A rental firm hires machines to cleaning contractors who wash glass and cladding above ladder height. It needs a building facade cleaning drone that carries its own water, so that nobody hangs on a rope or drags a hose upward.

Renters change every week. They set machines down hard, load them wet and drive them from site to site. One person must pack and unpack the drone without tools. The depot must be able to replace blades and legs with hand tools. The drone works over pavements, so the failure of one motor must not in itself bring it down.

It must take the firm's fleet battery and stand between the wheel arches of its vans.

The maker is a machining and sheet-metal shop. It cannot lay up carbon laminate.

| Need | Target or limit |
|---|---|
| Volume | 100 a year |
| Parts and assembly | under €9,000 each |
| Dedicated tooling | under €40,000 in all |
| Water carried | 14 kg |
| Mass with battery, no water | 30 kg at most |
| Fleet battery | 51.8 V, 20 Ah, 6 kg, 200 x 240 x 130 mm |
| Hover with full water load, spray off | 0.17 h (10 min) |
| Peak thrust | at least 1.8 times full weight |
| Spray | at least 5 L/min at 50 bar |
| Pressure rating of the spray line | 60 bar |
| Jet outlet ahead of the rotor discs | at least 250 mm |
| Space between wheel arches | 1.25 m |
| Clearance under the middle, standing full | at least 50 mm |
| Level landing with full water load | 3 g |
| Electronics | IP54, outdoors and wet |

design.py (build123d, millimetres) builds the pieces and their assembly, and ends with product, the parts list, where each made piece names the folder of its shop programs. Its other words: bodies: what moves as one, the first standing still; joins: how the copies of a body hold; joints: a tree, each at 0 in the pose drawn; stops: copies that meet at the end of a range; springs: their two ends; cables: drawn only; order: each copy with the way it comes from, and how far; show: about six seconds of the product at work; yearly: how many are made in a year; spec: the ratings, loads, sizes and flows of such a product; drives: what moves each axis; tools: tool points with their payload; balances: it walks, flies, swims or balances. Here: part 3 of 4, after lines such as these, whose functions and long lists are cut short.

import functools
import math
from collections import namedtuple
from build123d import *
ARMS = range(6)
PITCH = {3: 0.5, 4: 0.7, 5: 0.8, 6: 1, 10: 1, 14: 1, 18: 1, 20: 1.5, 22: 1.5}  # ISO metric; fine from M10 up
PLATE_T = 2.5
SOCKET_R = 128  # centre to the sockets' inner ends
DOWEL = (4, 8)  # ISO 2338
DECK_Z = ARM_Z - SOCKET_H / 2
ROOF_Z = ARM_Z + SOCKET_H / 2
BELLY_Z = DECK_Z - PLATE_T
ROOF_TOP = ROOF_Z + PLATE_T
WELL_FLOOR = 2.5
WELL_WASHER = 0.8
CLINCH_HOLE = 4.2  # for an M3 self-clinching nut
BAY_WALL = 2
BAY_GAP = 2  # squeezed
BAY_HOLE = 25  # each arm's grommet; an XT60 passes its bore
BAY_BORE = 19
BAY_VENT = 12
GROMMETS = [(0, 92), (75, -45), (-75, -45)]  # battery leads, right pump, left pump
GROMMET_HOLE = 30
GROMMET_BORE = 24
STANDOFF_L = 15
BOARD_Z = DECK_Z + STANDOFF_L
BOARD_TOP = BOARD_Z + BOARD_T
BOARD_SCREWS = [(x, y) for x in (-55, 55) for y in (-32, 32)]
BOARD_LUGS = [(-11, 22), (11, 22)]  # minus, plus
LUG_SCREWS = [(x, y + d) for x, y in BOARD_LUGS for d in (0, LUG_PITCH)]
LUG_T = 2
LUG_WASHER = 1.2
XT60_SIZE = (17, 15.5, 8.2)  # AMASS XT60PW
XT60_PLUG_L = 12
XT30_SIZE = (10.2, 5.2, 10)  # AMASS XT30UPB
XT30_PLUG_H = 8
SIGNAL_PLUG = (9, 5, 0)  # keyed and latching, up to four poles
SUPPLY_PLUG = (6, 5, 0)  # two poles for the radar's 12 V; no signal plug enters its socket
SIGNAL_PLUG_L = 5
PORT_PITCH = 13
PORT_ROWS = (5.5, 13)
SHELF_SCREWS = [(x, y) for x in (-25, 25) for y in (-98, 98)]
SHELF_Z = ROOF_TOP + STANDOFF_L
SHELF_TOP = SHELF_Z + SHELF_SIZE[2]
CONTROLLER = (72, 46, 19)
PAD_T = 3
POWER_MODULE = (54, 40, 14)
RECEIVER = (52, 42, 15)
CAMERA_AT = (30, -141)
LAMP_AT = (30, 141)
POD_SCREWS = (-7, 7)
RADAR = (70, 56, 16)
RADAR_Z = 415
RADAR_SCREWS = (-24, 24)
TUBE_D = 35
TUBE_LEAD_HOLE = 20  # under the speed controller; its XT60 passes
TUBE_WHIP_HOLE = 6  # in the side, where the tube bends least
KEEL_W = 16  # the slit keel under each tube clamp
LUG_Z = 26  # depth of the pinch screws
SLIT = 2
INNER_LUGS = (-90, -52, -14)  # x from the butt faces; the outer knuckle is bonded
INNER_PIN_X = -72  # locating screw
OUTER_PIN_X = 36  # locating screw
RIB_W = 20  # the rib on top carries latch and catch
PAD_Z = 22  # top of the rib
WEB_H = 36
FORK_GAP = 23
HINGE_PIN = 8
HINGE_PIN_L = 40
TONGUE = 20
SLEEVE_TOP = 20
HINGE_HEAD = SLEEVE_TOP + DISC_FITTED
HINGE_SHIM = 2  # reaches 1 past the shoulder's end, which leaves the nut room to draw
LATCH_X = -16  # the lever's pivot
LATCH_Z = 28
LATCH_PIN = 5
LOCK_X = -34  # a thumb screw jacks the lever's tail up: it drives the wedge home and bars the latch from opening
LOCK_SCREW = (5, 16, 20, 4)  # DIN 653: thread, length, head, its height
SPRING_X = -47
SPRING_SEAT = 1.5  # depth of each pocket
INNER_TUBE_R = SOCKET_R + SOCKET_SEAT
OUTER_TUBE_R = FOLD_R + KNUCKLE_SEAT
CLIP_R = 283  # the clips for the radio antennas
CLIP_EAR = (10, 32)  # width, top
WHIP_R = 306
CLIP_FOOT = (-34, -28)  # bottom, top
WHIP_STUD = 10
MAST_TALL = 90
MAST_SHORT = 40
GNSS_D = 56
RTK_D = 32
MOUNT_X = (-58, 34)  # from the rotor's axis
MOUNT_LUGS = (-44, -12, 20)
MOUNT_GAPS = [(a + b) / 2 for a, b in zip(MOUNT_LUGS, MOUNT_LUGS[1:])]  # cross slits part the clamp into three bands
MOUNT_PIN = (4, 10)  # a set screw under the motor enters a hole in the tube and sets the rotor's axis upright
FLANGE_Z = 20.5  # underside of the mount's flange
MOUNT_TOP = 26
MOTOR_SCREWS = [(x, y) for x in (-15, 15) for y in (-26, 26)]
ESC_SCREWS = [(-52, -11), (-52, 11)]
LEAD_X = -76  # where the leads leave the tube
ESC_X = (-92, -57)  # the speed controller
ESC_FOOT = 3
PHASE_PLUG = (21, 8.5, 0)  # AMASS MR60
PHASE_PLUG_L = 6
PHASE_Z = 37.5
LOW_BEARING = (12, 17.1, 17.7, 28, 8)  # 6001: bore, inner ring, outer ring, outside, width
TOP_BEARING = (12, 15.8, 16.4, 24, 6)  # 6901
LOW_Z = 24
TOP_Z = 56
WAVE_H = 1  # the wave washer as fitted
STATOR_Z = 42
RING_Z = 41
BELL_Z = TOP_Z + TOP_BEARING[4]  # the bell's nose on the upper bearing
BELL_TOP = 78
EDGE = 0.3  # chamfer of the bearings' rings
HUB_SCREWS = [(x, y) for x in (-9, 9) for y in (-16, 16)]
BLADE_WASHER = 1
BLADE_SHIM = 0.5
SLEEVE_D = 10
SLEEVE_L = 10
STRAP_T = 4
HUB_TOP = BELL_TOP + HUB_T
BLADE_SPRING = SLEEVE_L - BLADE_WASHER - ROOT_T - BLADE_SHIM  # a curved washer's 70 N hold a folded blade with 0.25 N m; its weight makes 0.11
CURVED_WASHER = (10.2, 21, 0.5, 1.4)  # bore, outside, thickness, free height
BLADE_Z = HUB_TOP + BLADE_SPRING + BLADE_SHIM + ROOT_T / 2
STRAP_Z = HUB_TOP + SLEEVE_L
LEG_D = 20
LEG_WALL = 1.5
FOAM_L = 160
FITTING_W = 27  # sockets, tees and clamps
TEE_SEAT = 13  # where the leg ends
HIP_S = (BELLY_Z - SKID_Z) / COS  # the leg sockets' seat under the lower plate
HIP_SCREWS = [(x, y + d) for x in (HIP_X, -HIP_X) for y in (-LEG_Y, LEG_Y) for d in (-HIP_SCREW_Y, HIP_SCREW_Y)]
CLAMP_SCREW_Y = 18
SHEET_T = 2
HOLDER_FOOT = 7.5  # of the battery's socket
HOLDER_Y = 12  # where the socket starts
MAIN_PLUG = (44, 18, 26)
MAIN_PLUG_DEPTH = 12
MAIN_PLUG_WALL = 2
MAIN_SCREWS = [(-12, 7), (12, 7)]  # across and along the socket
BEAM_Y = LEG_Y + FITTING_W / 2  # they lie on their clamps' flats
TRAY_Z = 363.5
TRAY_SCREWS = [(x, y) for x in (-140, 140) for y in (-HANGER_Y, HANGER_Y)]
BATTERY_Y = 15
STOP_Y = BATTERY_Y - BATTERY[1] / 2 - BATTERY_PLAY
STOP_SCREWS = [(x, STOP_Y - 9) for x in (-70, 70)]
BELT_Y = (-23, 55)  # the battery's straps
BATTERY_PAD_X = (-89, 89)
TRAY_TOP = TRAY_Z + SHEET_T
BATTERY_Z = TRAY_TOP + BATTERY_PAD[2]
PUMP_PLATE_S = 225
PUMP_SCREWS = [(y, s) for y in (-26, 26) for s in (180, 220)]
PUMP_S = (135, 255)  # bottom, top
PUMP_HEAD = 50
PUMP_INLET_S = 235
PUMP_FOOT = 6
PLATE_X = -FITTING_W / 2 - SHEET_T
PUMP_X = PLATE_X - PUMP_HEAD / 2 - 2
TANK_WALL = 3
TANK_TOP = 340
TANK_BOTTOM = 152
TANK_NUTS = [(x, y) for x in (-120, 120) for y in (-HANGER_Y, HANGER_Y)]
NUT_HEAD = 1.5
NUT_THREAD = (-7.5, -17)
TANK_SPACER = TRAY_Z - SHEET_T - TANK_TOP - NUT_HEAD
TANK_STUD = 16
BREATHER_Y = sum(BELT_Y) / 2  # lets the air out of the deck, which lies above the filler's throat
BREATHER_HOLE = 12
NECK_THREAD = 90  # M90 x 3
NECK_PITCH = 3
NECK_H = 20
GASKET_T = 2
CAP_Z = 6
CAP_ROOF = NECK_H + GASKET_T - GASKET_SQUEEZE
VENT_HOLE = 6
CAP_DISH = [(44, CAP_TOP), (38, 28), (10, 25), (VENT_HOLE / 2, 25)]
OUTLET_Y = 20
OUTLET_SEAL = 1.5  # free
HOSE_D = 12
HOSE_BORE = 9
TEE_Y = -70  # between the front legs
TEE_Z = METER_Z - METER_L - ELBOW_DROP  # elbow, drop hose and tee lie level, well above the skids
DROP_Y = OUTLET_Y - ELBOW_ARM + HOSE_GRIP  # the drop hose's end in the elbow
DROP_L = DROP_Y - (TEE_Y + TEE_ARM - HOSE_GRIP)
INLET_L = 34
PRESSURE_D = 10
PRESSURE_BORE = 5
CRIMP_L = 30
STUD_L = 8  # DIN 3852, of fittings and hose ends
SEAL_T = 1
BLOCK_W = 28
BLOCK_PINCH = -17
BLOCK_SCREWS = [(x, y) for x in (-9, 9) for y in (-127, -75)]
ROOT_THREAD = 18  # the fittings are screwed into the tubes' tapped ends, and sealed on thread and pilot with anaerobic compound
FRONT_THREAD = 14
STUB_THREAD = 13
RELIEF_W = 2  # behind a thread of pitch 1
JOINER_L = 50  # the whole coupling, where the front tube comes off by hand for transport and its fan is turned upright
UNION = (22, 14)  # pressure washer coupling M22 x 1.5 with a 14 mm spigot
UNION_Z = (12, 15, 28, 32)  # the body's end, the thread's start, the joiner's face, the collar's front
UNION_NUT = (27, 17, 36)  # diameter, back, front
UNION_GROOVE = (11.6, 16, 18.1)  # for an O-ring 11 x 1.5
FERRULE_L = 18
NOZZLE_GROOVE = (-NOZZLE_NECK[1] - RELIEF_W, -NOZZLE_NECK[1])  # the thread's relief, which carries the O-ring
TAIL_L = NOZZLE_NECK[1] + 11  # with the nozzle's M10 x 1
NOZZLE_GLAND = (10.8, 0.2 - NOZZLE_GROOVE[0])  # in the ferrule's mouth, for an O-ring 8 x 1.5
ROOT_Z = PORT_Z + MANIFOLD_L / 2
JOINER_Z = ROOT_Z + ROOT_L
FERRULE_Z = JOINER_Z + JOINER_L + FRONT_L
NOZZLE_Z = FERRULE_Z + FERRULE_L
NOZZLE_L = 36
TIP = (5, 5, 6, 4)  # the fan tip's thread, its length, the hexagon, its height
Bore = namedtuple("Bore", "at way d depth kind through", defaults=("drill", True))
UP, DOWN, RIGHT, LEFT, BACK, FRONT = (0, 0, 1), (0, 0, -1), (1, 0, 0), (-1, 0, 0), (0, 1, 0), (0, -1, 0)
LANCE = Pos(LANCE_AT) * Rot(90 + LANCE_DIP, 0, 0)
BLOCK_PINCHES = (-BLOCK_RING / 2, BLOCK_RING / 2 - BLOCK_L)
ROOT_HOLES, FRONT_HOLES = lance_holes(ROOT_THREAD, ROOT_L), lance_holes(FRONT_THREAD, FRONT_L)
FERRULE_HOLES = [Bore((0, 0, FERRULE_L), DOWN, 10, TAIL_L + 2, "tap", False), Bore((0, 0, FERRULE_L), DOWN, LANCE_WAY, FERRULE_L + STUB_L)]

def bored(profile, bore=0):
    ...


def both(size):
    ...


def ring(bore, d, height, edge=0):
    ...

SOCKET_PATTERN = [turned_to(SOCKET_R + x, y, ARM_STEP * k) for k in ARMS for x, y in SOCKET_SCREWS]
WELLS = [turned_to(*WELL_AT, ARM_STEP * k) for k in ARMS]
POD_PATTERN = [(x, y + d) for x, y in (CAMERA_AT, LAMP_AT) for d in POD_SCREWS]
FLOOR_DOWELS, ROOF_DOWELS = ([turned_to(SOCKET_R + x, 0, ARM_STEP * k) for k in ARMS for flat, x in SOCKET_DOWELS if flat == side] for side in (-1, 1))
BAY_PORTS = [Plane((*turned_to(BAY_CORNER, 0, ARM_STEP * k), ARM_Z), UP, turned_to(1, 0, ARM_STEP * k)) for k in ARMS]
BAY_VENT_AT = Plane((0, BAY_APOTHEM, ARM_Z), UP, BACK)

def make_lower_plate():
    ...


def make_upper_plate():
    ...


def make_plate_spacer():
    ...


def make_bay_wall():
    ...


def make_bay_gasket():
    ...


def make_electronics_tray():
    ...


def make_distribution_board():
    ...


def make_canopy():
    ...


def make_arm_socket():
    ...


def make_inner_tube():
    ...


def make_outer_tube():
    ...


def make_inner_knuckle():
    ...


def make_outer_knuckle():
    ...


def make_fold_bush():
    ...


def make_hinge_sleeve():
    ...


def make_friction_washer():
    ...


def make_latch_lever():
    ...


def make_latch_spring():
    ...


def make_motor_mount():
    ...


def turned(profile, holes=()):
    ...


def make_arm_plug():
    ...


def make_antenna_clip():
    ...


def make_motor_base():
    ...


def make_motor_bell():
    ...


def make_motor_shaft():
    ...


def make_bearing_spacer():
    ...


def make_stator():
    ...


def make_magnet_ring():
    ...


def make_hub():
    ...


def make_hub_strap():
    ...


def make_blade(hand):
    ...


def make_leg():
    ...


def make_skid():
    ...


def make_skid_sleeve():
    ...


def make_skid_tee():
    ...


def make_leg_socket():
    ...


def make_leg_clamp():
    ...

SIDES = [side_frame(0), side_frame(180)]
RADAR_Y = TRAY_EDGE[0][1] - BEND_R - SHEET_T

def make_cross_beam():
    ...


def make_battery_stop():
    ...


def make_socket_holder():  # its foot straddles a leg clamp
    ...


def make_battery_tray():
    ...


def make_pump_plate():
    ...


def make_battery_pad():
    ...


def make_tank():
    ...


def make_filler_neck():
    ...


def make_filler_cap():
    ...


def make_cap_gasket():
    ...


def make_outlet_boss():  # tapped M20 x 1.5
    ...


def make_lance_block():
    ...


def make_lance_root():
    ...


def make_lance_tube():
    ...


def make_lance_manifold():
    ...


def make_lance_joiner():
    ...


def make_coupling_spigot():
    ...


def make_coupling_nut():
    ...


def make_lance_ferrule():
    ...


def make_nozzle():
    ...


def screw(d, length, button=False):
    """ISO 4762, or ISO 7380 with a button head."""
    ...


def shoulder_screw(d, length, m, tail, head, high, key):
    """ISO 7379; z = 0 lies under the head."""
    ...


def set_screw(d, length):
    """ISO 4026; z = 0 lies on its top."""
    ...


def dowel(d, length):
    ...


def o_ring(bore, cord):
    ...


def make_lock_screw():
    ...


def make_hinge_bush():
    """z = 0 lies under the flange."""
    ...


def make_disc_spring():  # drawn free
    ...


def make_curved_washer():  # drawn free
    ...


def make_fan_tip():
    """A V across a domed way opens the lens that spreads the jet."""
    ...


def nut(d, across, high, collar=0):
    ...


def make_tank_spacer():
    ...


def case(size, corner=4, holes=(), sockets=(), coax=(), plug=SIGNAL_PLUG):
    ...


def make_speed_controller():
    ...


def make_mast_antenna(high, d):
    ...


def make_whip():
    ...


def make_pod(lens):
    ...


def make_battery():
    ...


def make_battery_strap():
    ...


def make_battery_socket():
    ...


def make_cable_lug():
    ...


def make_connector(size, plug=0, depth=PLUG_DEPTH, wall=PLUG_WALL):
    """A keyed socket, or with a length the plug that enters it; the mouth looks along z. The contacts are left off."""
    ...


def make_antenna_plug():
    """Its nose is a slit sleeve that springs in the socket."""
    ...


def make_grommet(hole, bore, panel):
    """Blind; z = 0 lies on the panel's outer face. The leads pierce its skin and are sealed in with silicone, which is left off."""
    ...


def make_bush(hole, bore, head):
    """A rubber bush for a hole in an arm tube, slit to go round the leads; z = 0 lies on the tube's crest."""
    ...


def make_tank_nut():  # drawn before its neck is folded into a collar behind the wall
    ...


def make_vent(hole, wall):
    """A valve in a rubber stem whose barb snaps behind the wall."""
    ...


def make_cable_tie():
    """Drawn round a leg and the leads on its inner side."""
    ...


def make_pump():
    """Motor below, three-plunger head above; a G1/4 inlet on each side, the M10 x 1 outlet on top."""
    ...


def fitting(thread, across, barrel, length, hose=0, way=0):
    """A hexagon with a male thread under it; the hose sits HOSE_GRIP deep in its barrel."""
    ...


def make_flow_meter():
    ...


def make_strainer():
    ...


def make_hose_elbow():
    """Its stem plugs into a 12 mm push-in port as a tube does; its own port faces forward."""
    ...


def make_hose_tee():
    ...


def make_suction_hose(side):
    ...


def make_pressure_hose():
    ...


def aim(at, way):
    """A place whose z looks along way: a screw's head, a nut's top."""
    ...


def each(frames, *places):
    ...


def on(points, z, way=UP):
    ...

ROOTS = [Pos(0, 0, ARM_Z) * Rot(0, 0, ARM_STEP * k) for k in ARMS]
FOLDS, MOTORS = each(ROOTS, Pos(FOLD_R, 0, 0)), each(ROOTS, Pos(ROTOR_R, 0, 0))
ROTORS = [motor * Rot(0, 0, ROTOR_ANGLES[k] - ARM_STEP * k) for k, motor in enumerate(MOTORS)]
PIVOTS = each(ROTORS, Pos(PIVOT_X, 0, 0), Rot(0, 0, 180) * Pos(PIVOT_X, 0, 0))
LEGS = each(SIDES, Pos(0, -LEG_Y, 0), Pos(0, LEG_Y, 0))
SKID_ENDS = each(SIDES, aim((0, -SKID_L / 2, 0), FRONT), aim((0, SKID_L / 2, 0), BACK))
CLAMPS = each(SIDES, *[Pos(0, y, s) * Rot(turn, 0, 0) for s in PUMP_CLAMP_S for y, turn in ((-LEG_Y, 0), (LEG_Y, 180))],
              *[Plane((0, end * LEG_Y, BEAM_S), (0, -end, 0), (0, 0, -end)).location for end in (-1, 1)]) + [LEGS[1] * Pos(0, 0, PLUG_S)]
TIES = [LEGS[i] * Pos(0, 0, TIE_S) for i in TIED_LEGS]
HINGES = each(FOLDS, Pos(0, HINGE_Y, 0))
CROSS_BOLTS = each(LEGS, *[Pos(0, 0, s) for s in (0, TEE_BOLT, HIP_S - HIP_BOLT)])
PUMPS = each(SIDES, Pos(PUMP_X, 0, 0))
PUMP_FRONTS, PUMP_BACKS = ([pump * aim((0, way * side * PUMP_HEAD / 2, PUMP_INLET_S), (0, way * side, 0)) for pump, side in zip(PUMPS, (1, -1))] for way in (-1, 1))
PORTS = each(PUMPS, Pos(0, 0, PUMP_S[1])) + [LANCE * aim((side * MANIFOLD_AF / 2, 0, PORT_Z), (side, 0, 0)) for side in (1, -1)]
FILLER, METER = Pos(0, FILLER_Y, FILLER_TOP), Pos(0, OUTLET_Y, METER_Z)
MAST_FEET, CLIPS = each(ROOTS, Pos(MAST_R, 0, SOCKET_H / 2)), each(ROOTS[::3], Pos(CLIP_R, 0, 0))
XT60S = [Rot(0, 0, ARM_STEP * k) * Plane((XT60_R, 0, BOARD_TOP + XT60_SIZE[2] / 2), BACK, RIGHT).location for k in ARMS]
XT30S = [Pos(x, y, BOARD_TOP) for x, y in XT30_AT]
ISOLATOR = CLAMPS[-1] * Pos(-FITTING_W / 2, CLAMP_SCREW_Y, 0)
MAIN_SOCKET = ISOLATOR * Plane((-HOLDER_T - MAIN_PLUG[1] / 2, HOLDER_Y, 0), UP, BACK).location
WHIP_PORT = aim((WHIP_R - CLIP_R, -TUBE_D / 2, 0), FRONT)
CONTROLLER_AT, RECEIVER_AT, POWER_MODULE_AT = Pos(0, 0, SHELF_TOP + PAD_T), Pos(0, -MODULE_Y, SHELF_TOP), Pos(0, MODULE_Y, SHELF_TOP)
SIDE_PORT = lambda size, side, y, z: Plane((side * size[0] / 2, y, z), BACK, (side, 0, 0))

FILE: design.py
END_PORT = lambda end, x: Plane((x, end * CONTROLLER[1] / 2, PORT_ROWS[0]), RIGHT, (0, end, 0))
ARM_PORTS = [(1, 0), (1, 1), (-1, 1), (-1, 0), (-1, -1), (1, -1)]  # side and column
CONTROLLER_PORTS = {
    **{f"arm {k + 1}": SIDE_PORT(CONTROLLER, side, column * PORT_PITCH, PORT_ROWS[0]) for k, (side, column) in enumerate(ARM_PORTS)},
    **{name: SIDE_PORT(CONTROLLER, side, column * PORT_PITCH, PORT_ROWS[1]) for name, side, column in (("pump 1", 1, 0), ("pump 2", -1, 0), ("meter", 1, 1), ("lamp", -1, 1), ("radar", -1, -1), ("satellite", 1, -1))},
    "5 V": END_PORT(1, -PORT_PITCH), "battery": END_PORT(1, PORT_PITCH), "radio": END_PORT(-1, 0)}
RECEIVER_PORTS = {name: SIDE_PORT(RECEIVER, side, -10, RECEIVER[2] / 2) for name, side in (("camera", 1), ("12 V", -1))}
RECEIVER_COAX = {f"{name} {i + 1}": SIDE_PORT(RECEIVER, side, y, RECEIVER[2] / 2) for i, side in enumerate((1, -1)) for name, y in (("whip", 10), ("RTK", 2))}
SIGNAL_PLUGS = {name: at * mouth.location for at, ports in ((CONTROLLER_AT, CONTROLLER_PORTS), (RECEIVER_AT, RECEIVER_PORTS)) for name, mouth in ports.items()}
COAX_PLUGS = {name: RECEIVER_AT * mouth.location for name, mouth in RECEIVER_COAX.items()}
RADAR_OUTLET = SIDE_PORT(POWER_MODULE, -1, 0, POWER_MODULE[2] / 2)
RADAR_PLUG_AT = POWER_MODULE_AT * RADAR_OUTLET.location
PINCH_SEAT = lambda x: aim((x, -KEEL_W / 2, -LUG_Z), FRONT)

if __name__ == "__main__":
    socket, inner_tube, outer_tube, inner_knuckle, outer_knuckle = make_arm_socket(), make_inner_tube(), make_outer_tube(), make_inner_knuckle(), make_outer_knuckle()
    lever, spring, mount, arm_plug, esc = make_latch_lever(), make_latch_spring(), make_motor_mount(), make_arm_plug(), make_speed_controller()
    base, bell, shaft, spacer, stator, magnets = make_motor_base(), make_motor_bell(), make_motor_shaft(), make_bearing_spacer(), make_stator(), make_magnet_ring()
    hub, strap, blade_ccw, blade_cw = make_hub(), make_hub_strap(), make_blade(1), make_blade(-1)
    leg, skid, foam, tee, hip, clamp, pump_plate, pump = make_leg(), make_skid(), make_skid_sleeve(), make_skid_tee(), make_leg_socket(), make_leg_clamp(), make_pump_plate(), make_pump()
    low_inner, low_outer, top_inner, top_outer = (ring(*b[k:k + 2], b[4], EDGE) for b in (LOW_BEARING, TOP_BEARING) for k in (0, 2))
    m3x6, m3x8, m4x8, m4x10, m5x10, m5x12, m6x8, m6x12 = (screw(d, length, True) for d, length in ((3, 6), (3, 8), (4, 8), (4, 10), (5, 10), (5, 12), (6, 8), (6, 12)))
    m3x12, m3x16, m4x12, m4x16, m4x25, m4x30, m4x35, m5x60, m6x20 = (screw(*size) for size in ((3, 12), (3, 16), (4, 12), (4, 16), (4, 25), (4, 30), (4, 35), (5, 60), (6, 20)))
    m3_nut, m4_nut, m5_nut, m6_nut, thin_nut = nut(3, 5.5, 2.4, 4), nut(4, 7, 3.2, 5), nut(5, 8, 4.7, 6.2), nut(6, 10, 5.2, 7), nut(6, 10, 3.2)
    wave, end_washer, blade_washer, blade_shim, blade_spring = ring(20.2, 23.6, WAVE_H), ring(5.3, 15, 1), ring(10.2, 22, BLADE_WASHER), ring(10.2, 22, BLADE_SHIM), make_curved_washer()
    sleeve, pillar, seal, tank_spacer = ring(6.1, SLEEVE_D, SLEEVE_L), make_plate_spacer(), ring(10.2, 14, SEAL_T), make_tank_spacer()
    hinge_pin, latch_pin = shoulder_screw(HINGE_PIN, HINGE_PIN_L, 6, 11, 13, 5.5, 4), shoulder_screw(LATCH_PIN, RIB_W, 4, 7, 9, 4, 2.5)
    hinge_bush, hinge_sleeve, disc_spring, friction_washer, fold_bush = make_hinge_bush(), make_hinge_sleeve(), make_disc_spring(), make_friction_washer(), make_fold_bush()
    lock_screw, mount_pin, socket_dowel = make_lock_screw(), set_screw(*MOUNT_PIN), dowel(*DOWEL)
    shim, m6_washer, well_washer, lug_washer = ring(8.1, 14, HINGE_SHIM), ring(6.4, 12, 1.6), ring(3.2, 9, WELL_WASHER), ring(5.3, 11, LUG_WASHER)
    clinch = turned(bored([(CLINCH_HOLE / 2, -0.9), (CLINCH_HOLE / 2, 0), (3.15, 0), (3.15, 1.5)], 3))
    beam, tie, bay_gasket, arm_grommet = make_cross_beam(), make_cable_tie(), make_bay_gasket(), make_grommet(BAY_HOLE, BAY_BORE, BAY_WALL)
    skid_plug = turned([(0, 3), (8, 3), (LEG_D / 2, 1), (LEG_D / 2, 0), (LEG_D / 2 - LEG_WALL + 0.3, 0), (LEG_D / 2 - LEG_WALL + 0.3, -9), (8, -11), (6.5, -11), (6.5, 0), (0, 0)])
    standoff, grommet, tank_nut, belt = nut(3, 5.5, STANDOFF_L), make_grommet(GROMMET_HOLE, GROMMET_BORE, PLATE_T), make_tank_nut(), make_battery_strap()
    xt60_size = (*XT60_SIZE[1:], XT60_SIZE[0])
    xt60, xt60_plug, xt30, xt30_plug = make_connector(xt60_size), make_connector(xt60_size, XT60_PLUG_L), make_connector(XT30_SIZE), make_connector(XT30_SIZE, XT30_PLUG_H)
    phase_plug, signal_plug, coax_plug = make_connector(PHASE_PLUG, PHASE_PLUG_L), make_connector(SIGNAL_PLUG, SIGNAL_PLUG_L), make_antenna_plug()
    lug, clip, whip, rtk = make_cable_lug(), make_antenna_clip(), make_whip(), make_mast_antenna(MAST_SHORT, RTK_D)
    inlet, port_plug = fitting(13.16, 21, 21, INLET_L, HOSE_D, HOSE_BORE), fitting(13.16, 17, 14, 5)
    hose_end, pressure_hose = fitting(10, 14, 13.5, CRIMP_L, PRESSURE_D, PRESSURE_BORE), make_pressure_hose()
    battery_pad, lead_bush, aerial_bush = make_battery_pad(), make_bush(TUBE_LEAD_HOLE, 11, MOUNT_TOP - TUBE_D / 2), make_bush(TUBE_WHIP_HOLE, 2, 2)

    assembly = Compound(children=[
        Pos(0, 0, BELLY_Z) * make_lower_plate(),  # Lower plate-1
        Pos(0, 0, ROOF_Z) * make_upper_plate(),  # Upper plate-1
        Pos() * make_canopy(),  # Canopy-1
        *[at * clinch for at in on(WELLS, ROOF_Z, DOWN)],  # Canopy nut
        *[at * well_washer for at in on(WELLS, ROOF_TOP + WELL_FLOOR)],  # Canopy washer
        *[at * m3x8 for at in on(WELLS, ROOF_TOP + WELL_FLOOR + WELL_WASHER)],  # Canopy screw, locking patch
        *[at * grommet for at in on(GROMMETS, BELLY_Z, DOWN)],  # Grommet
        Pos() * make_bay_wall(),  # Bay wall-1
        *[Pos(0, 0, z) * bay_gasket for z in (DECK_Z, ROOF_Z - BAY_GAP, ROOF_TOP)],  # Bay gasket
        *[at.location * arm_grommet for at in BAY_PORTS],  # Arm grommet
        BAY_VENT_AT.location * make_vent(BAY_VENT, BAY_WALL),  # Bay vent-1
        *[at * socket for at in each(ROOTS, Plane((SOCKET_R, 0, 0), UP, RIGHT).location)],  # Arm socket
        *[at * socket_dowel for at in on(FLOOR_DOWELS, BELLY_Z) + on(ROOF_DOWELS, ROOF_TOP, DOWN)],  # Socket dowel
        *[at * m5x10 for at in on(SOCKET_PATTERN, BELLY_Z, DOWN) + on(SOCKET_PATTERN, ROOF_TOP)],  # Socket screw, thread lock
        *[MAST_FEET[k] * m6x8 for k in (1, 2, 4)],  # Root screw, thread lock
        *[at * inner_tube for at in each(ROOTS, Pos(INNER_TUBE_R, 0, 0))],  # Inner tube
        *[at * inner_knuckle for at in FOLDS],  # Inner knuckle
        *[at * outer_knuckle for at in FOLDS],  # Outer knuckle
        *[at * m3x6 for at in each(FOLDS, Pos(INNER_PIN_X, 0, PAD_Z), Pos(OUTER_PIN_X, 0, PAD_Z))],  # Locating screw, thread lock
        *[at * m4x16 for at in each(FOLDS, *map(PINCH_SEAT, INNER_LUGS))],  # Knuckle screw, thread lock
        *[at * fold_bush for at in each(FOLDS, aim((0, 0, 0), LEFT), aim((0, 0, 0), RIGHT))],  # Fold bush
        *[at * hinge_bush for at in each(HINGES, Pos(0, 0, TONGUE / 2), aim((0, 0, -TONGUE / 2), DOWN))],  # Hinge bush
        *[at * friction_washer for at in each(HINGES, Pos(0, 0, -FORK_GAP / 2))],  # Friction washer
        *[at * hinge_sleeve for at in HINGES],  # Hinge sleeve
        *[at * disc_spring for at in each(HINGES, Pos(0, 0, SLEEVE_TOP))],  # Hinge spring
        *[at * hinge_pin for at in each(HINGES, Pos(0, 0, HINGE_HEAD))],  # Hinge screw
        *[at * shim for at in each(HINGES, aim((0, 0, -WEB_H / 2), DOWN))],  # Hinge shim
        *[at * m6_washer for at in each(HINGES, aim((0, 0, -WEB_H / 2 - HINGE_SHIM), DOWN))],  # Hinge washer
        *[at * m6_nut for at in each(HINGES, aim((0, 0, -WEB_H / 2 - HINGE_SHIM - 1.6), DOWN))],  # Hinge nut
        *[at * lever for at in FOLDS],  # Latch lever
        *[at * latch_pin for at in each(FOLDS, aim((LATCH_X, -RIB_W / 2, LATCH_Z), FRONT))],  # Latch screw
        *[at * m4_nut for at in each(FOLDS, aim((LATCH_X, RIB_W / 2, LATCH_Z), BACK))],  # Latch nut
        *[at * spring for at in each(FOLDS, Pos(SPRING_X, 0, PAD_Z - SPRING_SEAT))],  # Latch spring
        *[at * lock_screw for at in each(FOLDS, Pos(LOCK_X, 0, PAD_Z + LOCK_SCREW[1]))],  # Lock screw, locking patch
        *[at * outer_tube for at in each(ROOTS, Pos(OUTER_TUBE_R, 0, 0))],  # Outer tube
        *[at * mount for at in MOTORS],  # Motor mount
        *[at * mount_pin for at in each(MOTORS, Pos(MOUNT_GAPS[0], 0, MOUNT_TOP))],  # Clocking screw, thread lock
        *[at * m4x16 for at in each(MOTORS, *map(PINCH_SEAT, MOUNT_LUGS))],  # Mount screw, thread lock
        *[at * arm_plug for at in each(MOTORS, aim((MOUNT_X[1], 0, 0), RIGHT))],  # Arm plug
        *[at * lead_bush for at in each(MOTORS, Pos(LEAD_X, 0, TUBE_D / 2))],  # Lead bush
        *[at * esc for at in each(MOTORS, Pos(0, 0, MOUNT_TOP))],  # Speed controller
        *[at * phase_plug for at in each(MOTORS, Plane((ESC_X[1], 0, PHASE_Z), BACK, RIGHT).location)],  # Phase plug
        *[at * m3x8 for at in each(MOTORS, *on(ESC_SCREWS, MOUNT_TOP + ESC_FOOT))],  # Controller screw, thread lock
        *[at * base for at in MOTORS],  # Motor base
        *[at * m4x12 for at in each(MOTORS, *on(MOTOR_SCREWS, FLANGE_Z, DOWN))],  # Motor screw, thread lock
        *[at * stator for at in each(MOTORS, Pos(0, 0, STATOR_Z))],  # Motor stator
        *[at * low_outer for at in each(MOTORS, Pos(0, 0, LOW_Z))],  # Lower bearing outer ring
        *[at * low_inner for at in each(MOTORS, Pos(0, 0, LOW_Z))],  # Lower bearing inner ring
        *[at * top_outer for at in each(MOTORS, Pos(0, 0, TOP_Z))],  # Upper bearing outer ring
        *[at * top_inner for at in each(MOTORS, Pos(0, 0, TOP_Z))],  # Upper bearing inner ring
        *[at * wave for at in each(MOTORS, Pos(0, 0, BELL_Z))],  # Wave washer
        *[at * spacer for at in each(MOTORS, Pos(0, 0, LOW_Z + LOW_BEARING[4]))],  # Bearing spacer
        *[at * shaft for at in ROTORS],  # Motor shaft
        *[at * end_washer for at in each(ROTORS, aim((0, 0, LOW_Z), DOWN))],  # Shaft washer
        *[at * m5x12 for at in each(ROTORS, aim((0, 0, LOW_Z - 1), DOWN))],  # Shaft screw, thread lock
        *[at * bell for at in ROTORS],  # Motor bell
        *[at * magnets for at in each(ROTORS, Pos(0, 0, RING_Z))],  # Motor rotor ring
        *[at * hub for at in each(ROTORS, Pos(0, 0, BELL_TOP))],  # Hub
        *[at * m3x12 for at in each(ROTORS, *on(HUB_SCREWS, HUB_TOP))],  # Hub screw, thread lock
        *[at * sleeve for at in each(PIVOTS, Pos(0, 0, HUB_TOP))],  # Pivot sleeve
        *[at * blade_spring for at in each(PIVOTS, Pos(0, 0, HUB_TOP + BLADE_SPRING - CURVED_WASHER[3]))],  # Pivot spring
        *[at * blade_shim for at in each(PIVOTS, Pos(0, 0, HUB_TOP + BLADE_SPRING))],  # Pivot shim
        *[at * blade_washer for at in each(PIVOTS, Pos(0, 0, STRAP_Z - BLADE_WASHER))],  # Pivot washer
        *[PIVOTS[2 * k + j] * Pos(0, 0, BLADE_Z) * blade_ccw for k in ARMS[::2] for j in (0, 1)],  # Propeller blade CCW
        *[PIVOTS[2 * k + j] * Pos(0, 0, BLADE_Z) * blade_cw for k in ARMS[1::2] for j in (0, 1)],  # Propeller blade CW
        *[at * strap for at in each(ROTORS, Pos(0, 0, STRAP_Z))],  # Hub strap
        *[at * m6x20 for at in each(PIVOTS, Pos(0, 0, STRAP_Z + STRAP_T))],  # Pivot screw, thread lock
        *[at * pillar for at in on(HIP_SCREWS, DECK_Z)],  # Plate spacer
        *[at * m5x60 for at in on(HIP_SCREWS, ROOF_TOP)],  # Leg screw, thread lock
        *[at * hip for at in each(LEGS, Pos(0, 0, HIP_S))],  # Leg socket
        *[at * leg for at in each(LEGS, Pos(0, 0, TEE_SEAT))],  # Leg
        *[at * tee for at in LEGS],  # Skid tee
        *[at * skid for at in SIDES],  # Skid
        *[at * foam for at in each(SKID_ENDS, Pos(0, 0, -FOAM_L))],  # Skid sleeve
        *[at * skid_plug for at in SKID_ENDS],  # Skid plug
        *[at * m4x35 for at in each(CROSS_BOLTS, aim((FITTING_W / 2, 0, 0), RIGHT))],  # Cross bolt
        *[at * m4_nut for at in each(CROSS_BOLTS, aim((-FITTING_W / 2, 0, 0), LEFT))],  # Cross bolt nut
        *[at * clamp for at in CLAMPS],  # Leg clamp
        *[at * m4x25 for at in each(CLAMPS[:-1], aim((PLATE_X, CLAMP_SCREW_Y, 0), LEFT))],  # Clamp screw, thread lock
        *[at * tie for at in TIES],  # Cable tie
        *[at * pump_plate for at in each(SIDES, Plane((PLATE_X, 0, PUMP_PLATE_S), BACK, RIGHT).location)],  # Pump plate
        *[at * pump for at in PUMPS],  # Pump
        *[at * m4x8 for at in each(SIDES, *[aim((-FITTING_W / 2, y, s), RIGHT) for y, s in PUMP_SCREWS])],  # Pump screw, thread lock
        PUMP_FRONTS[0] * inlet,  # Right inlet fitting-1
        PUMP_FRONTS[1] * inlet,  # Left inlet fitting-1
        *[at * port_plug for at in PUMP_BACKS],  # Port plug
        *[at * seal for at in PORTS],  # Sealing ring
        *[at * hose_end for at in each(PORTS, Pos(0, 0, SEAL_T))],  # Hose end
        *[Rot(0, 0, turn) * pressure_hose for turn in (0, 180)],  # Pressure hose
        *[Rot(0, 0, turn) * Pos(0, BEAM_Y, TRAY_Z) * Rot(0, 180, 0) * beam for turn in (180, 0)],  # Cross beam
        Pos(0, 0, TRAY_Z) * make_battery_tray(),  # Battery tray-1
        *[at * m4x10 for at in on(TRAY_SCREWS, TRAY_TOP)],  # Beam screw
        *[at * m4_nut for at in on(TRAY_SCREWS, TRAY_Z - SHEET_T, DOWN)],  # Beam nut
        Pos(0, STOP_Y, TRAY_TOP) * Rot(0, 0, 180) * make_battery_stop(),  # Battery stop-1
        *[at * m4x10 for at in on(STOP_SCREWS, TRAY_TOP + SHEET_T)],  # Stop screw
        *[at * m4_nut for at in on(STOP_SCREWS, TRAY_Z, DOWN)],  # Stop nut

        *[Pos(x, BATTERY_Y, TRAY_TOP) * battery_pad for x in BATTERY_PAD_X],  # Battery pad
        Pos(0, BATTERY_Y, BATTERY_Z) * make_battery(),  # Battery-1
        *[Pos(0, y, TRAY_Z) * belt for y in BELT_Y],  # Battery strap
        ISOLATOR * make_socket_holder(),  # Socket holder-1
        MAIN_SOCKET * make_battery_socket(),  # Battery socket-1
        *[ISOLATOR * aim((0, HOLDER_Y + along, z), RIGHT) * m3x8 for z, along in MAIN_SCREWS],  # Plug screw, locking patch
        ISOLATOR * aim((-HOLDER_FOOT, 0, 0), LEFT) * m4x30,  # Holder screw, locking patch-1
        MAIN_SOCKET * make_connector(MAIN_PLUG, MAIN_PLUG[2], MAIN_PLUG_DEPTH, MAIN_PLUG_WALL),  # Battery plug-1
        Pos() * make_tank(),  # Tank-1
        *[at * tank_nut for at in on(TANK_NUTS, TANK_TOP)],  # Tank nut
        *[at * tank_spacer for at in on(TANK_NUTS, TANK_TOP + NUT_HEAD)],  # Tank spacer
        *[at * m6x12 for at in on(TANK_NUTS, TRAY_TOP)],  # Tank screw, locking patch
        Pos(0, BREATHER_Y, TANK_TOP) * make_vent(BREATHER_HOLE, TANK_WALL),  # Tank breather-1
        FILLER * make_filler_neck(),  # Filler neck-1
        FILLER * make_filler_cap(),  # Filler cap-1
        FILLER * Pos(0, 0, CAP_ROOF - GASKET_T) * make_cap_gasket(),  # Cap gasket-1
        FILLER * Pos(0, 0, CAP_DISH[-1][1]) * make_vent(VENT_HOLE, CAP_DISH[-1][1] - CAP_ROOF),  # Cap vent-1
        Pos(0, OUTLET_Y, TANK_BOTTOM) * make_outlet_boss(),  # Outlet boss-1
        METER * ring(20.2, 27, OUTLET_SEAL),  # Outlet seal-1
        METER * make_flow_meter(),  # Flow meter-1
        METER * Pos(0, 0, 10) * make_strainer(),  # Strainer-1
        Pos(0, OUTLET_Y, TEE_Z) * make_hose_elbow(),  # Hose elbow-1
        Pos(0, DROP_Y, TEE_Z) * Rot(90, 0, 0) * ring(HOSE_BORE, HOSE_D, DROP_L),  # Drop hose-1
        Pos(0, TEE_Y, TEE_Z) * Rot(-90, 0, 0) * make_hose_tee(),  # Hose tee-1
        Pos() * make_suction_hose(1),  # Right suction hose-1
        Pos() * make_suction_hose(-1),  # Left suction hose-1
        LANCE * make_lance_block(),  # Lance block-1
        *[at * m4x12 for at in on(BLOCK_SCREWS, DECK_Z)],  # Block screw, thread lock
        *[LANCE * aim((BLOCK_W / 2, BLOCK_PINCH, z), RIGHT) * m4x25 for z in BLOCK_PINCHES],  # Lance screw, thread lock
        LANCE * Pos(0, 0, ROOT_Z) * make_lance_manifold(),  # Lance manifold-1
        LANCE * Pos(0, 0, ROOT_Z) * make_lance_root(),  # Lance root-1
        LANCE * Pos(0, 0, JOINER_Z) * make_lance_joiner(),  # Lance joiner-1
        LANCE * Pos(0, 0, JOINER_Z) * make_coupling_spigot(),  # Coupling spigot-1
        LANCE * Pos(0, 0, JOINER_Z + sum(UNION_GROOVE[1:]) / 2) * o_ring(11, 1.5),  # Coupling seal-1
        LANCE * Pos(0, 0, JOINER_Z) * make_coupling_nut(),  # Coupling nut-1
        LANCE * Pos(0, 0, JOINER_Z + JOINER_L) * make_lance_tube(),  # Lance tube-1
        LANCE * Pos(0, 0, FERRULE_Z) * make_lance_ferrule(),  # Lance ferrule-1
        LANCE * Pos(0, 0, NOZZLE_Z + sum(NOZZLE_GROOVE) / 2) * o_ring(8, 1.5),  # Nozzle seal-1
        LANCE * Pos(0, 0, NOZZLE_Z) * make_nozzle(),  # Nozzle-1
        LANCE * Pos(0, 0, NOZZLE_Z + NOZZLE_L) * make_fan_tip(),  # Fan tip-1
        *[at * standoff for at in on(BOARD_SCREWS, DECK_Z) + on(SHELF_SCREWS, ROOF_TOP)],  # Standoff
        *[at * m3x6 for at in on(BOARD_SCREWS, BELLY_Z, DOWN) + on(BOARD_SCREWS, BOARD_TOP)],  # Board screw, thread lock
        Pos(0, 0, BOARD_Z) * make_distribution_board(),  # Distribution board-1
        *[at * xt60 for at in XT60S],  # XT60 socket
        *[at * xt60_plug for at in XT60S],  # XT60 plug
        *[at * xt30 for at in XT30S],  # XT30 socket
        *[at * xt30_plug for at in XT30S],  # XT30 plug
        *[Pos(x, y, BOARD_TOP) * lug for x, y in BOARD_LUGS],  # Cable lug
        *[at * lug_washer for at in on(LUG_SCREWS, BOARD_TOP + LUG_T)],  # Lug washer
        *[at * m5x12 for at in on(LUG_SCREWS, BOARD_TOP + LUG_T + LUG_WASHER)],  # Lug screw
        *[at * m5_nut for at in on(LUG_SCREWS, BOARD_Z, DOWN)],  # Lug nut
        *[at * m3x8 for at in on(SHELF_SCREWS, ROOF_Z, DOWN) + on(SHELF_SCREWS, SHELF_TOP)],  # Tray screw, thread lock
        Pos(0, 0, SHELF_Z) * make_electronics_tray(),  # Electronics tray-1
        Pos(0, 0, SHELF_TOP) * case((CONTROLLER[0] - 8, CONTROLLER[1] - 8, PAD_T), 2),  # Damping pad-1
        CONTROLLER_AT * case(CONTROLLER, sockets=CONTROLLER_PORTS.values()),  # Flight controller-1
        POWER_MODULE_AT * case(POWER_MODULE, sockets=[RADAR_OUTLET], plug=SUPPLY_PLUG),  # Power module-1
        RADAR_PLUG_AT * make_connector(SUPPLY_PLUG, SIGNAL_PLUG_L),  # Supply plug-1
        RECEIVER_AT * case(RECEIVER, sockets=RECEIVER_PORTS.values(), coax=RECEIVER_COAX.values()),  # Receiver-1
        *[at * signal_plug for at in SIGNAL_PLUGS.values()],  # Signal plug
        *[at * coax_plug for at in COAX_PLUGS.values()],  # Antenna plug
        Pos(*CAMERA_AT, BELLY_Z) * Rot(180, 0, 0) * make_pod(16),  # Camera-1
        Pos(*LAMP_AT, BELLY_Z) * Rot(0, 180, 0) * make_pod(20),  # Tail lamp-1
        *[at * m3x8 for at in on(POD_PATTERN, DECK_Z)],  # Pod screw, locking patch
        Pos(0, RADAR_Y, RADAR_Z) * Rot(90, 0, 0) * case(RADAR, 6, [Bore((x, 0, 0), UP, 4, 8, "pocket", False) for x in RADAR_SCREWS]),  # Wall radar-1
        *[aim((x, RADAR_Y + SHEET_T, RADAR_Z), BACK) * m4x8 for x in RADAR_SCREWS],  # Radar screw, locking patch
        MAST_FEET[5] * make_mast_antenna(MAST_TALL, GNSS_D),  # Satellite antenna-1
        *[at * rtk for at in MAST_FEET[::3]],  # RTK antenna
        *[at * aerial_bush for at in each(CLIPS, WHIP_PORT)],  # Antenna bush
        *[at * clip for at in CLIPS],  # Antenna clip
        *[at * m3x16 for at in each(CLIPS, aim((0, -(CLIP_EAR[0] + SLIT) / 2, LUG_Z), FRONT))],  # Clip screw
        *[at * m3_nut for at in each(CLIPS, aim((0, (CLIP_EAR[0] + SLIT) / 2, LUG_Z), BACK))],  # Clip nut
        *[at * whip for at in each(CLIPS, Pos(WHIP_R - CLIP_R, 0, CLIP_FOOT[0]))],  # Radio antenna
        *[at * thin_nut for at in each(CLIPS, Pos(WHIP_R - CLIP_R, 0, CLIP_FOOT[1]))],  # Antenna nut
    ])

# ---- Pieces
ALU, STRONG, SHEET, BLACK, SILVER = "aluminium 6061-T6", "aluminium 7075-T6", "aluminium 5052-H32", "#232427 anodised aluminium", "aluminium"


def made(name, material, finish, **more):
    return {name: {"folder": name.lower().replace(" ", "_"), "material": material, "finish": finish, **more}}


def unit(name, material, finish, grams, **more):
    return {"bought": name, "material": material, "finish": finish, "grams": grams, **more}


def thread(d, start, end, male=False, pitch=None):
    return {"male": male, "d": d, "pitch": pitch or PITCH[d], "from": list(start), "to": list(end)}


def along_z(d, z0, z1, male=False, pitch=None):
    return [thread(d, (0, 0, z0), (0, 0, z1), male, pitch)]


def stub_thread(d, shoulder=0, way=-1):
    return along_z(d, shoulder + way * RELIEF_W, shoulder + way * (STUB_THREAD + 0.7), True)


def tapped(holes):
    return [thread(hole.d, hole.at, Vector(hole.at) + Vector(hole.way) * hole.depth) for hole in holes if hole.kind == "tap"]


FASTENERS = {
    "ISO7380 M3x6": ["Locating screw", "Board screw"], "ISO7380 M3x8": ["Canopy screw", "Controller screw", "Tray screw", "Pod screw", "Plug screw"], "ISO7380 M5x10": ["Socket screw"],
    "ISO7380 M4x8": ["Pump screw", "Radar screw"], "ISO7380 M4x10": ["Beam screw", "Stop screw"], "ISO7380 M5x12": ["Shaft screw", "Lug screw"], "ISO7380 M6x8": ["Root screw"],
    "ISO7380 M6x12": ["Tank screw"], "ISO4762 M3x12": ["Hub screw"], "ISO4762 M3x16": ["Clip screw"], "ISO4762 M4x12": ["Motor screw", "Block screw"],
    "ISO4762 M4x16": ["Knuckle screw", "Mount screw"], "ISO4762 M4x25": ["Clamp screw", "Lance screw"], "ISO4762 M4x30": ["Holder screw"], "ISO4762 M4x35": ["Cross bolt"],
    "ISO4762 M5x60": ["Leg screw"], "ISO4762 M6x20": ["Pivot screw"], "ISO10511 M3": ["Clip nut"], "ISO10511 M4": ["Cross bolt nut", "Latch nut", "Beam nut", "Stop nut"],
    "ISO7040 M5": ["Lug nut"], "ISO7040 M6": ["Hinge nut"], "ISO4035 M6": ["Antenna nut"], "ISO7089 M6": ["Hinge washer"], "CLINCH M3": ["Canopy nut"], "ISO2338 4x8": ["Socket dowel"], "ISO4026 M4x10": ["Clocking screw"]}
# A screw without a locknut has liquid thread lock; next to a plastic, which that would crack, it comes with a dry patch.
LOCKS = {**{f"{name} screw": ", thread lock" for name in "Socket Root Locating Knuckle Mount Clocking Controller Motor Shaft Hub Pivot Leg Clamp Pump Block Lance Board Tray".split()},
         **{f"{name} screw": ", locking patch" for name in "Canopy Pod Radar Tank Holder Plug Lock".split()}}
# Each rotor is balanced with its hub to G 2.5, with putty in the bell.
MOTOR = "frameless brushless outrunner motor 8120, 100 KV, 52 V, 2.5 N m rated, 5 N m peak, sensorless"
INLET = dict(name="push-in fitting G1/4, 12 mm tube, with O-ring", material="POM", grams=12, threads=along_z(13.16, 0, -STUD_L, True, 1.337))
SUCTION = dict(name="polyurethane tube 12 x 9, cut to length", material="TPU", finish="#b9bdc4 plastic", flexible=True, tube=HOSE_D)
POD_THREADS = [thread(3, (0, y, 0), (0, y, 7)) for y in POD_SCREWS]  # brass inserts, as in the radar
PIECES = {
    **made("Lower plate", ALU, BLACK), **made("Upper plate", ALU, BLACK), **made("Plate spacer", ALU, BLACK), **made("Electronics tray", SHEET, BLACK), **made("Canopy", "ASA", "#2b2c2e plastic"),
    **made("Bay wall", "PA12", "black plastic"), **made("Bay gasket", "foam", "black rubber"), **made("Socket holder", "PA12", "black plastic"), **made("Battery stop", ALU, BLACK),
    **made("Fold bush", "acetal (POM)", "black plastic"), **made("Hinge sleeve", "stainless steel 303", "stainless steel"), **made("Friction washer", "phenolic laminate", "#4a3222 plastic"),
    **made("Distribution board", "FR4", "green plastic"), **made("Arm socket", ALU, BLACK), **made("Inner tube", ALU, BLACK), **made("Outer tube", ALU, BLACK),
    **made("Inner knuckle", ALU, BLACK), **made("Outer knuckle", ALU, BLACK), **made("Latch lever", STRONG, BLACK), **made("Latch spring", "stainless steel 304", "stainless steel"),
    **made("Motor mount", ALU, SILVER), **made("Arm plug", ALU, SILVER), **made("Motor base", ALU, SILVER), **made("Motor bell", ALU, SILVER),
    **made("Motor shaft", "stainless steel 303", "stainless steel"), **made("Bearing spacer", ALU, SILVER), **made("Hub", ALU, SILVER), **made("Hub strap", ALU, SILVER),
    **made("Leg socket", ALU, BLACK), **made("Leg", STRONG, BLACK), **made("Skid tee", ALU, BLACK), **made("Skid", STRONG, BLACK), **made("Skid sleeve", "foam", "#303032 rubber"),
    **made("Leg clamp", ALU, BLACK), **made("Pump plate", SHEET, "#4a4c50 anodised aluminium"), **made("Battery tray", SHEET, BLACK), **made("Battery pad", "rubber EPDM", "black rubber"),
    **made("Cross beam", ALU, BLACK), **made("Antenna clip", "PA12", "black plastic"),
    **made("Tank", "HDPE", "#ececf2 plastic"), **made("Filler neck", "HDPE", "#ececf2 plastic", threads=along_z(NECK_THREAD, 8, NECK_H, True, NECK_PITCH)),
    **made("Filler cap", "PP", "#e3e030 plastic", threads=along_z(NECK_THREAD, CAP_Z, CAP_ROOF - 5, False, NECK_PITCH)), **made("Cap gasket", "rubber EPDM", "black rubber"),
    **made("Outlet boss", "HDPE", "#ececf2 plastic"), **made("Lance block", ALU, BLACK),
    **made("Lance root", ALU, "#e6bd4a paint", threads=tapped(ROOT_HOLES)), **made("Lance tube", ALU, "#e6bd4a paint", threads=tapped(FRONT_HOLES)),
    **made("Lance manifold", ALU, SILVER, threads=stub_thread(ROOT_THREAD, 0, 1)), **made("Lance joiner", ALU, SILVER, threads=stub_thread(ROOT_THREAD) + along_z(UNION[0], *UNION_Z[1:3], True)),
    **made("Coupling spigot", ALU, SILVER, threads=stub_thread(FRONT_THREAD, JOINER_L, 1)), **made("Coupling nut", "brass C360", "nickel", threads=along_z(UNION[0], UNION_NUT[1], UNION_Z[2])),
    **made("Lance ferrule", ALU, SILVER, threads=stub_thread(FRONT_THREAD) + along_z(10, FERRULE_L - NOZZLE_GLAND[1], FERRULE_L - FERRULE_HOLES[0].depth)),
    **made("Nozzle", "stainless steel 303", "stainless steel", threads=along_z(10, NOZZLE_GROOVE[0], -TAIL_L, True)),
    **{name + LOCKS.get(name, ""): {"bought": size, "finish": "stainless steel"} for size, names in FASTENERS.items() for name in names},
    **{f"{place} bearing {part} ring": unit(f"sealed deep-groove ball bearing {size}, stainless", "stainless steel 420", "stainless steel", grams * share)
       for place, size, grams in (("Lower", "6001-2RS, 12 x 28 x 8", 22), ("Upper", "6901-2RS, 12 x 24 x 6", 11)) for part, share in (("inner", 0.4), ("outer", 0.6))},
    **{f"Propeller blade {hand}": unit(f"folding propeller blade 30 x 11 inch, {hand}, carbon-filled nylon", "PA6-GF30", "#38383a plastic", 80) for hand in ("CCW", "CW")},
    "Motor stator": unit(MOTOR, "copper", "copper", 330), "Motor rotor ring": unit(MOTOR, "steel", "blackened steel", 137),  # coils on steel laminations, magnets in a steel ring
    "Speed controller": unit("field-oriented speed controller 14S, 80 A, with an MR60 phase socket, potted in a finned case", "aluminium", SILVER, 95),
    "Wave washer": unit("wave spring washer for bearing 6901, 23.6 x 20.2 x 0.3, free height 2, 30 N", "stainless spring steel 301", "stainless steel", 0.3, flexible=True),
    "Shaft washer": unit("large washer ISO7093 M5, 15 x 1, A2", "stainless steel 304", "stainless steel", 1.2),
    "Hinge screw": unit("shoulder screw 8 x 40, M6, ISO 7379, 12.9, zinc flake", "alloy steel 12.9", "zinc steel", 23, threads=along_z(6, -HINGE_PIN_L, -HINGE_PIN_L - 11, True)),
    "Latch screw": unit("shoulder screw 5 x 20, M4, 12.9, zinc flake", "alloy steel 12.9", "zinc steel", 5.5, threads=along_z(4, -RIB_W, -RIB_W - 7, True)),
    "Hinge shim": unit("shim ring DIN 988, 8 x 14 x 2, A2", "stainless steel 304", "stainless steel", 1.6),
    "Hinge bush": unit("flanged composite bush 8 x 10 x 9.5, flange 15, bronze-backed PTFE", "phosphor bronze", "bronze", 2.75),
    "Hinge spring": unit("disc spring DIN 2093 A, 16 x 8.2 x 0.9, 1010 N, stainless", "stainless spring steel 301", "stainless steel", 1.05, flexible=True),
    "Lock screw, locking patch": unit("knurled thumb screw M5 x 16, low, head 20 x 4", "stainless steel 303", "stainless steel", 11.6, threads=along_z(LOCK_SCREW[0], 0, -LOCK_SCREW[1], True)),
    "Canopy washer": unit("large washer ISO7093 M3, 9 x 0.8, A2", "stainless steel 304", "stainless steel", 0.35),
    "Lug washer": unit("conical washer DIN 6796 M5, 5.3 x 11 x 1.2, A2", "stainless steel 304", "stainless steel", 0.7),  # drawn flat, as it is when tightened
    "Pivot washer": unit("nylon washer 10.2 x 22 x 1", "PA6", "black plastic", 0.35),
    "Pivot shim": unit("shim washer 10.2 x 22 x 0.5, A2", "stainless steel 304", "stainless steel", 1.2),
    "Pivot spring": unit("curved spring washer 10.2 x 21 x 0.5, free height 1.4, 70 N at 0.8", "stainless spring steel 301", "stainless steel", 1.05, flexible=True),
    "Pivot sleeve": unit("spacer sleeve 6.1 x 10 x 10, stainless", "stainless steel 304", "stainless steel", 3.9),
    "Tank spacer": unit("male-female hexagon standoff M6 x 20 + 16, 10 across flats, stainless", "stainless steel 303", "stainless steel", 14,
                        threads=along_z(6, 0, -TANK_STUD, True) + along_z(6, TANK_SPACER, TANK_SPACER - 12)),
    "Standoff": unit("hexagon standoff M3 x 15, female-female, 5.5 across flats", "aluminium", SILVER, 0.9, threads=along_z(3, 0, STANDOFF_L)),
    "Cable tie": unit("cable tie 4.8 x 200, black nylon, 220 N", "PA6", "black plastic", 1, flexible=True),  # its ratchet head is left off
    **{name: {"bought": f"ORING {size}", "material": "rubber EPDM", "finish": "black rubber"} for name, size in (("Coupling seal", "11x1.5"), ("Nozzle seal", "8x1.5"))},
    "Fan tip": unit("flat fan nozzle tip 25 degrees, size 035, M5 with sealant coat, hardened stainless, 200 bar", "stainless steel 420", "stainless steel", 1.4, threads=along_z(TIP[0], 0, -TIP[1], True)),
    "Grommet": unit("rubber grommet, blind, for a 30 mm hole, 30 x 24, 2.5 mm panel", "rubber EPDM", "black rubber", 4, flexible=True),
    "Arm grommet": unit("rubber grommet, blind, for a 25 mm hole, 25 x 19, 2 mm panel", "rubber EPDM", "black rubber", 3.28, flexible=True),
    "Bay vent": unit("membrane vent IP67 in a rubber stem, for a 12 mm hole", "rubber EPDM", "black rubber", 2, flexible=True),
    "Lead bush": unit("slit rubber cable bush for a 20 mm hole, bore 11", "rubber EPDM", "black rubber", 5), "Antenna bush": unit("slit rubber cable bush for a 6 mm hole, bore 2", "rubber EPDM", "black rubber", 0.3),
    "Skid plug": unit("rubber end plug, for tube dia. 20 x 1-2", "rubber EPDM", "black rubber", 2),
    "Pump": unit("three-plunger pump 3 L/min, 60 bar, with brushless motor 52 V 500 W, driver and bypass valve", "aluminium", "#2a2b2e paint", 950, threads=[
        *[thread(4, (PLATE_X - PUMP_X, y, s), (PLATE_X - PUMP_X - PUMP_FOOT, y, s)) for y, s in PUMP_SCREWS], *along_z(10, PUMP_S[1], PUMP_S[1] - 10),
        *[thread(13.16, (0, y, PUMP_INLET_S), (0, y - math.copysign(10, y), PUMP_INLET_S), pitch=1.337) for y in both(PUMP_HEAD)]]),
    "Left inlet fitting": unit(finish="#e0532a plastic", **INLET), "Right inlet fitting": unit(finish="black plastic", **INLET),
    "Port plug": unit("screw plug G1/4 with O-ring", "POM", "black plastic", 3, threads=INLET["threads"]),
    "Sealing ring": unit("sealing ring DIN 7603, 10 x 14 x 1, aluminium", "aluminium", SILVER, 0.2), "Outlet seal": unit("flat sealing ring 20 x 27 x 1.5, EPDM", "rubber EPDM", "black rubber", 0.4),
    "Hose end": unit("swivel hose end M10 x 1 for DN5 hose, crimped, 150 bar", "stainless steel 304", "stainless steel", 22, threads=along_z(10, 0, -STUD_L, True)),
    "Pressure hose": unit("braided thermoplastic hose DN5, 10 mm, 150 bar, cut to length", "TPU", "#a9adb3 plastic", 30, flexible=True, tube=PRESSURE_D),
    "Right suction hose": unit(grams=23, **SUCTION), "Left suction hose": unit(grams=23, **SUCTION), "Drop hose": unit(grams=4, **SUCTION),
    "Hose tee": unit("push-in tee, 12 mm tube", "POM", "black plastic", 20), "Hose elbow": unit("push-in stem elbow, 12 mm stem, 12 mm tube", "POM", "#b9bdc4 plastic", 13),
    "Flow meter": unit("turbine flow meter 0.3 to 10 L/min, 5 V, M20 x 1.5, 12 mm push-in", "POM", "#d5d7dc plastic", 45, threads=along_z(20, 0, 10, True) + along_z(12, 10, 0, False, 1)),
    "Strainer": unit("thimble strainer 16 x 36, 80 mesh, M12 x 1", "stainless steel 304", "stainless steel", 6, threads=along_z(12, 0, -8, True, 1)),
    "Tank nut": unit("closed-end sealing rivet nut M6, flat head, knurled, grip 0.5 to 3.5", "stainless steel 304", "stainless steel", 6, threads=along_z(6, *NUT_THREAD)),
    "Cap vent": unit("duckbill air inlet valve for a 6 mm hole", "rubber EPDM", "black rubber", 0.5, flexible=True),
    "Tank breather": unit("float vent valve in a rubber stem, for a 12 mm hole", "rubber EPDM", "black rubber", 2, flexible=True),
    "Battery": unit("lithium polymer battery 14S, 51.8 V, 20 Ah, 25 C, with protection board, CAN gauge, 400 A fuse and thermistor", "PC", "#1d1e20 plastic", 6000),
    "Battery strap": unit("hook-and-loop battery strap 25 x 800", "fabric", "black fabric", 20, flexible=True),  # drawn as a closed loop without its buckle
    "Battery socket": unit("keyed anti-spark socket, 2 power and 4 signal poles, 200 A, 400 A peak, IP67", "PA6", "black plastic", 45,
                           threads=[thread(3, (x, MAIN_PLUG[1] / 2, z), (x, MAIN_PLUG[1] / 2 - 6, z)) for x, z in MAIN_SCREWS]),
    "Battery plug": unit("keyed anti-spark plug, 2 power and 4 signal poles, 200 A, 400 A peak, IP67", "PA6", "black plastic", 45),
    "Phase plug": unit("MR60 plug, 3 poles, 60 A", "PA6", "black plastic", 5), "Signal plug": unit("keyed latching signal plug, 4 poles, 3 A", "PA6", "white plastic", 0.3),
    "Antenna plug": unit("MMCX coaxial plug", "brass C360", "brass", 0.4), "Supply plug": unit("keyed latching plug, 2 poles, 3 A", "PA6", "white plastic", 0.2),
    "XT60 socket": unit("XT60PW board socket, 60 A", "PA6", "yellow plastic", 4), "XT60 plug": unit("XT60 plug, 60 A", "PA6", "yellow plastic", 4),
    "XT30 socket": unit("XT30UPB board socket, 30 A", "PA6", "yellow plastic", 1), "XT30 plug": unit("XT30 plug, 30 A", "PA6", "yellow plastic", 1),
    "Cable lug": unit("two-hole tubular cable lug 16 mm2, M5, 16 pitch, tinned", "copper", "tin", 12),
    "Damping pad": unit("double-sided damping foam pad 64 x 38 x 3", "foam", "grey rubber", 2),
    "Flight controller": unit("flight controller with IMU, barometer and CAN, 5 V 3 W", "aluminium", "black paint", 90),
    "Power module": unit("power module 14S to 5 V 5 A and 12 V 3 A, with supply voltage output, fused, potted", "aluminium", "black paint", 45),
    "Receiver": unit("radio receiver 2.4 GHz with telemetry, video and RTK, 12 V 5 W", "ABS", "black plastic", 40),
    "Camera": unit("pilot's camera 12 V 2 W, IP67", "ASA", "black plastic", 35, threads=POD_THREADS), "Tail lamp": unit("LED status lamp 5 V 1 W, IP67", "ASA", "black plastic", 15, threads=POD_THREADS),
    "Wall radar": unit("79 GHz distance radar with 4 cm range cells and fixed-echo masking, CAN, 12 V 2 W, IP67", "ASA", "black plastic", 90, threads=[thread(4, (x, 0, 0), (x, 0, 8)) for x in RADAR_SCREWS]),
    "Satellite antenna": unit("GNSS antenna with receiver and compass, CAN, 5 V 0.5 W, IP67, on a hollow 90 mm mast, M6 with locking patch", "ASA", "#3a3436 plastic", 50,
                              threads=along_z(6, 0, -8, True)),  # it screws home at any angle, which is calibrated against the RTK antennas' heading
    "RTK antenna": unit("RTK antenna on a hollow 40 mm mast, M6", "ASA", "black plastic", 25, threads=along_z(6, 0, -8, True)),
    "Radio antenna": unit("2.4 GHz whip antenna, bulkhead M6", "TPU", "black plastic", 8, threads=along_z(6, 0, WHIP_STUD, True)),
}


# ---- Copies by arm, joins, joints and drives
def of(name, k=0, per=1):
    """The copies of a piece that belong to arm, leg or side k."""
    return [one(name, k * per + i) for i in range(per)]


def one(name, k=0):
    return f"{name}{LOCKS.get(name, '')}-{k + 1}"


def blade_of(k, j):
    return one("Propeller blade " + ("CW" if k % 2 else "CCW"), k // 2 * 2 + j)


def dowels_of(k):
    """Two below, one above."""
    return of("Socket dowel", k, 2) + of("Socket dowel", len(FLOOR_DOWELS) + k)


def spot(frame, x=0, y=0, z=0):
    return [round(v, 3) for v in (frame * Pos(x, y, z)).position]


def way(frame, direction):
    return [round(v, 6) for v in (frame * Pos(direction)).position - frame.position]


BODIES, JOINS, JOINTS, STOPS, DRIVES, SPRINGS = {"frame": ["Lower plate-1"]}, [], [], [], [], []
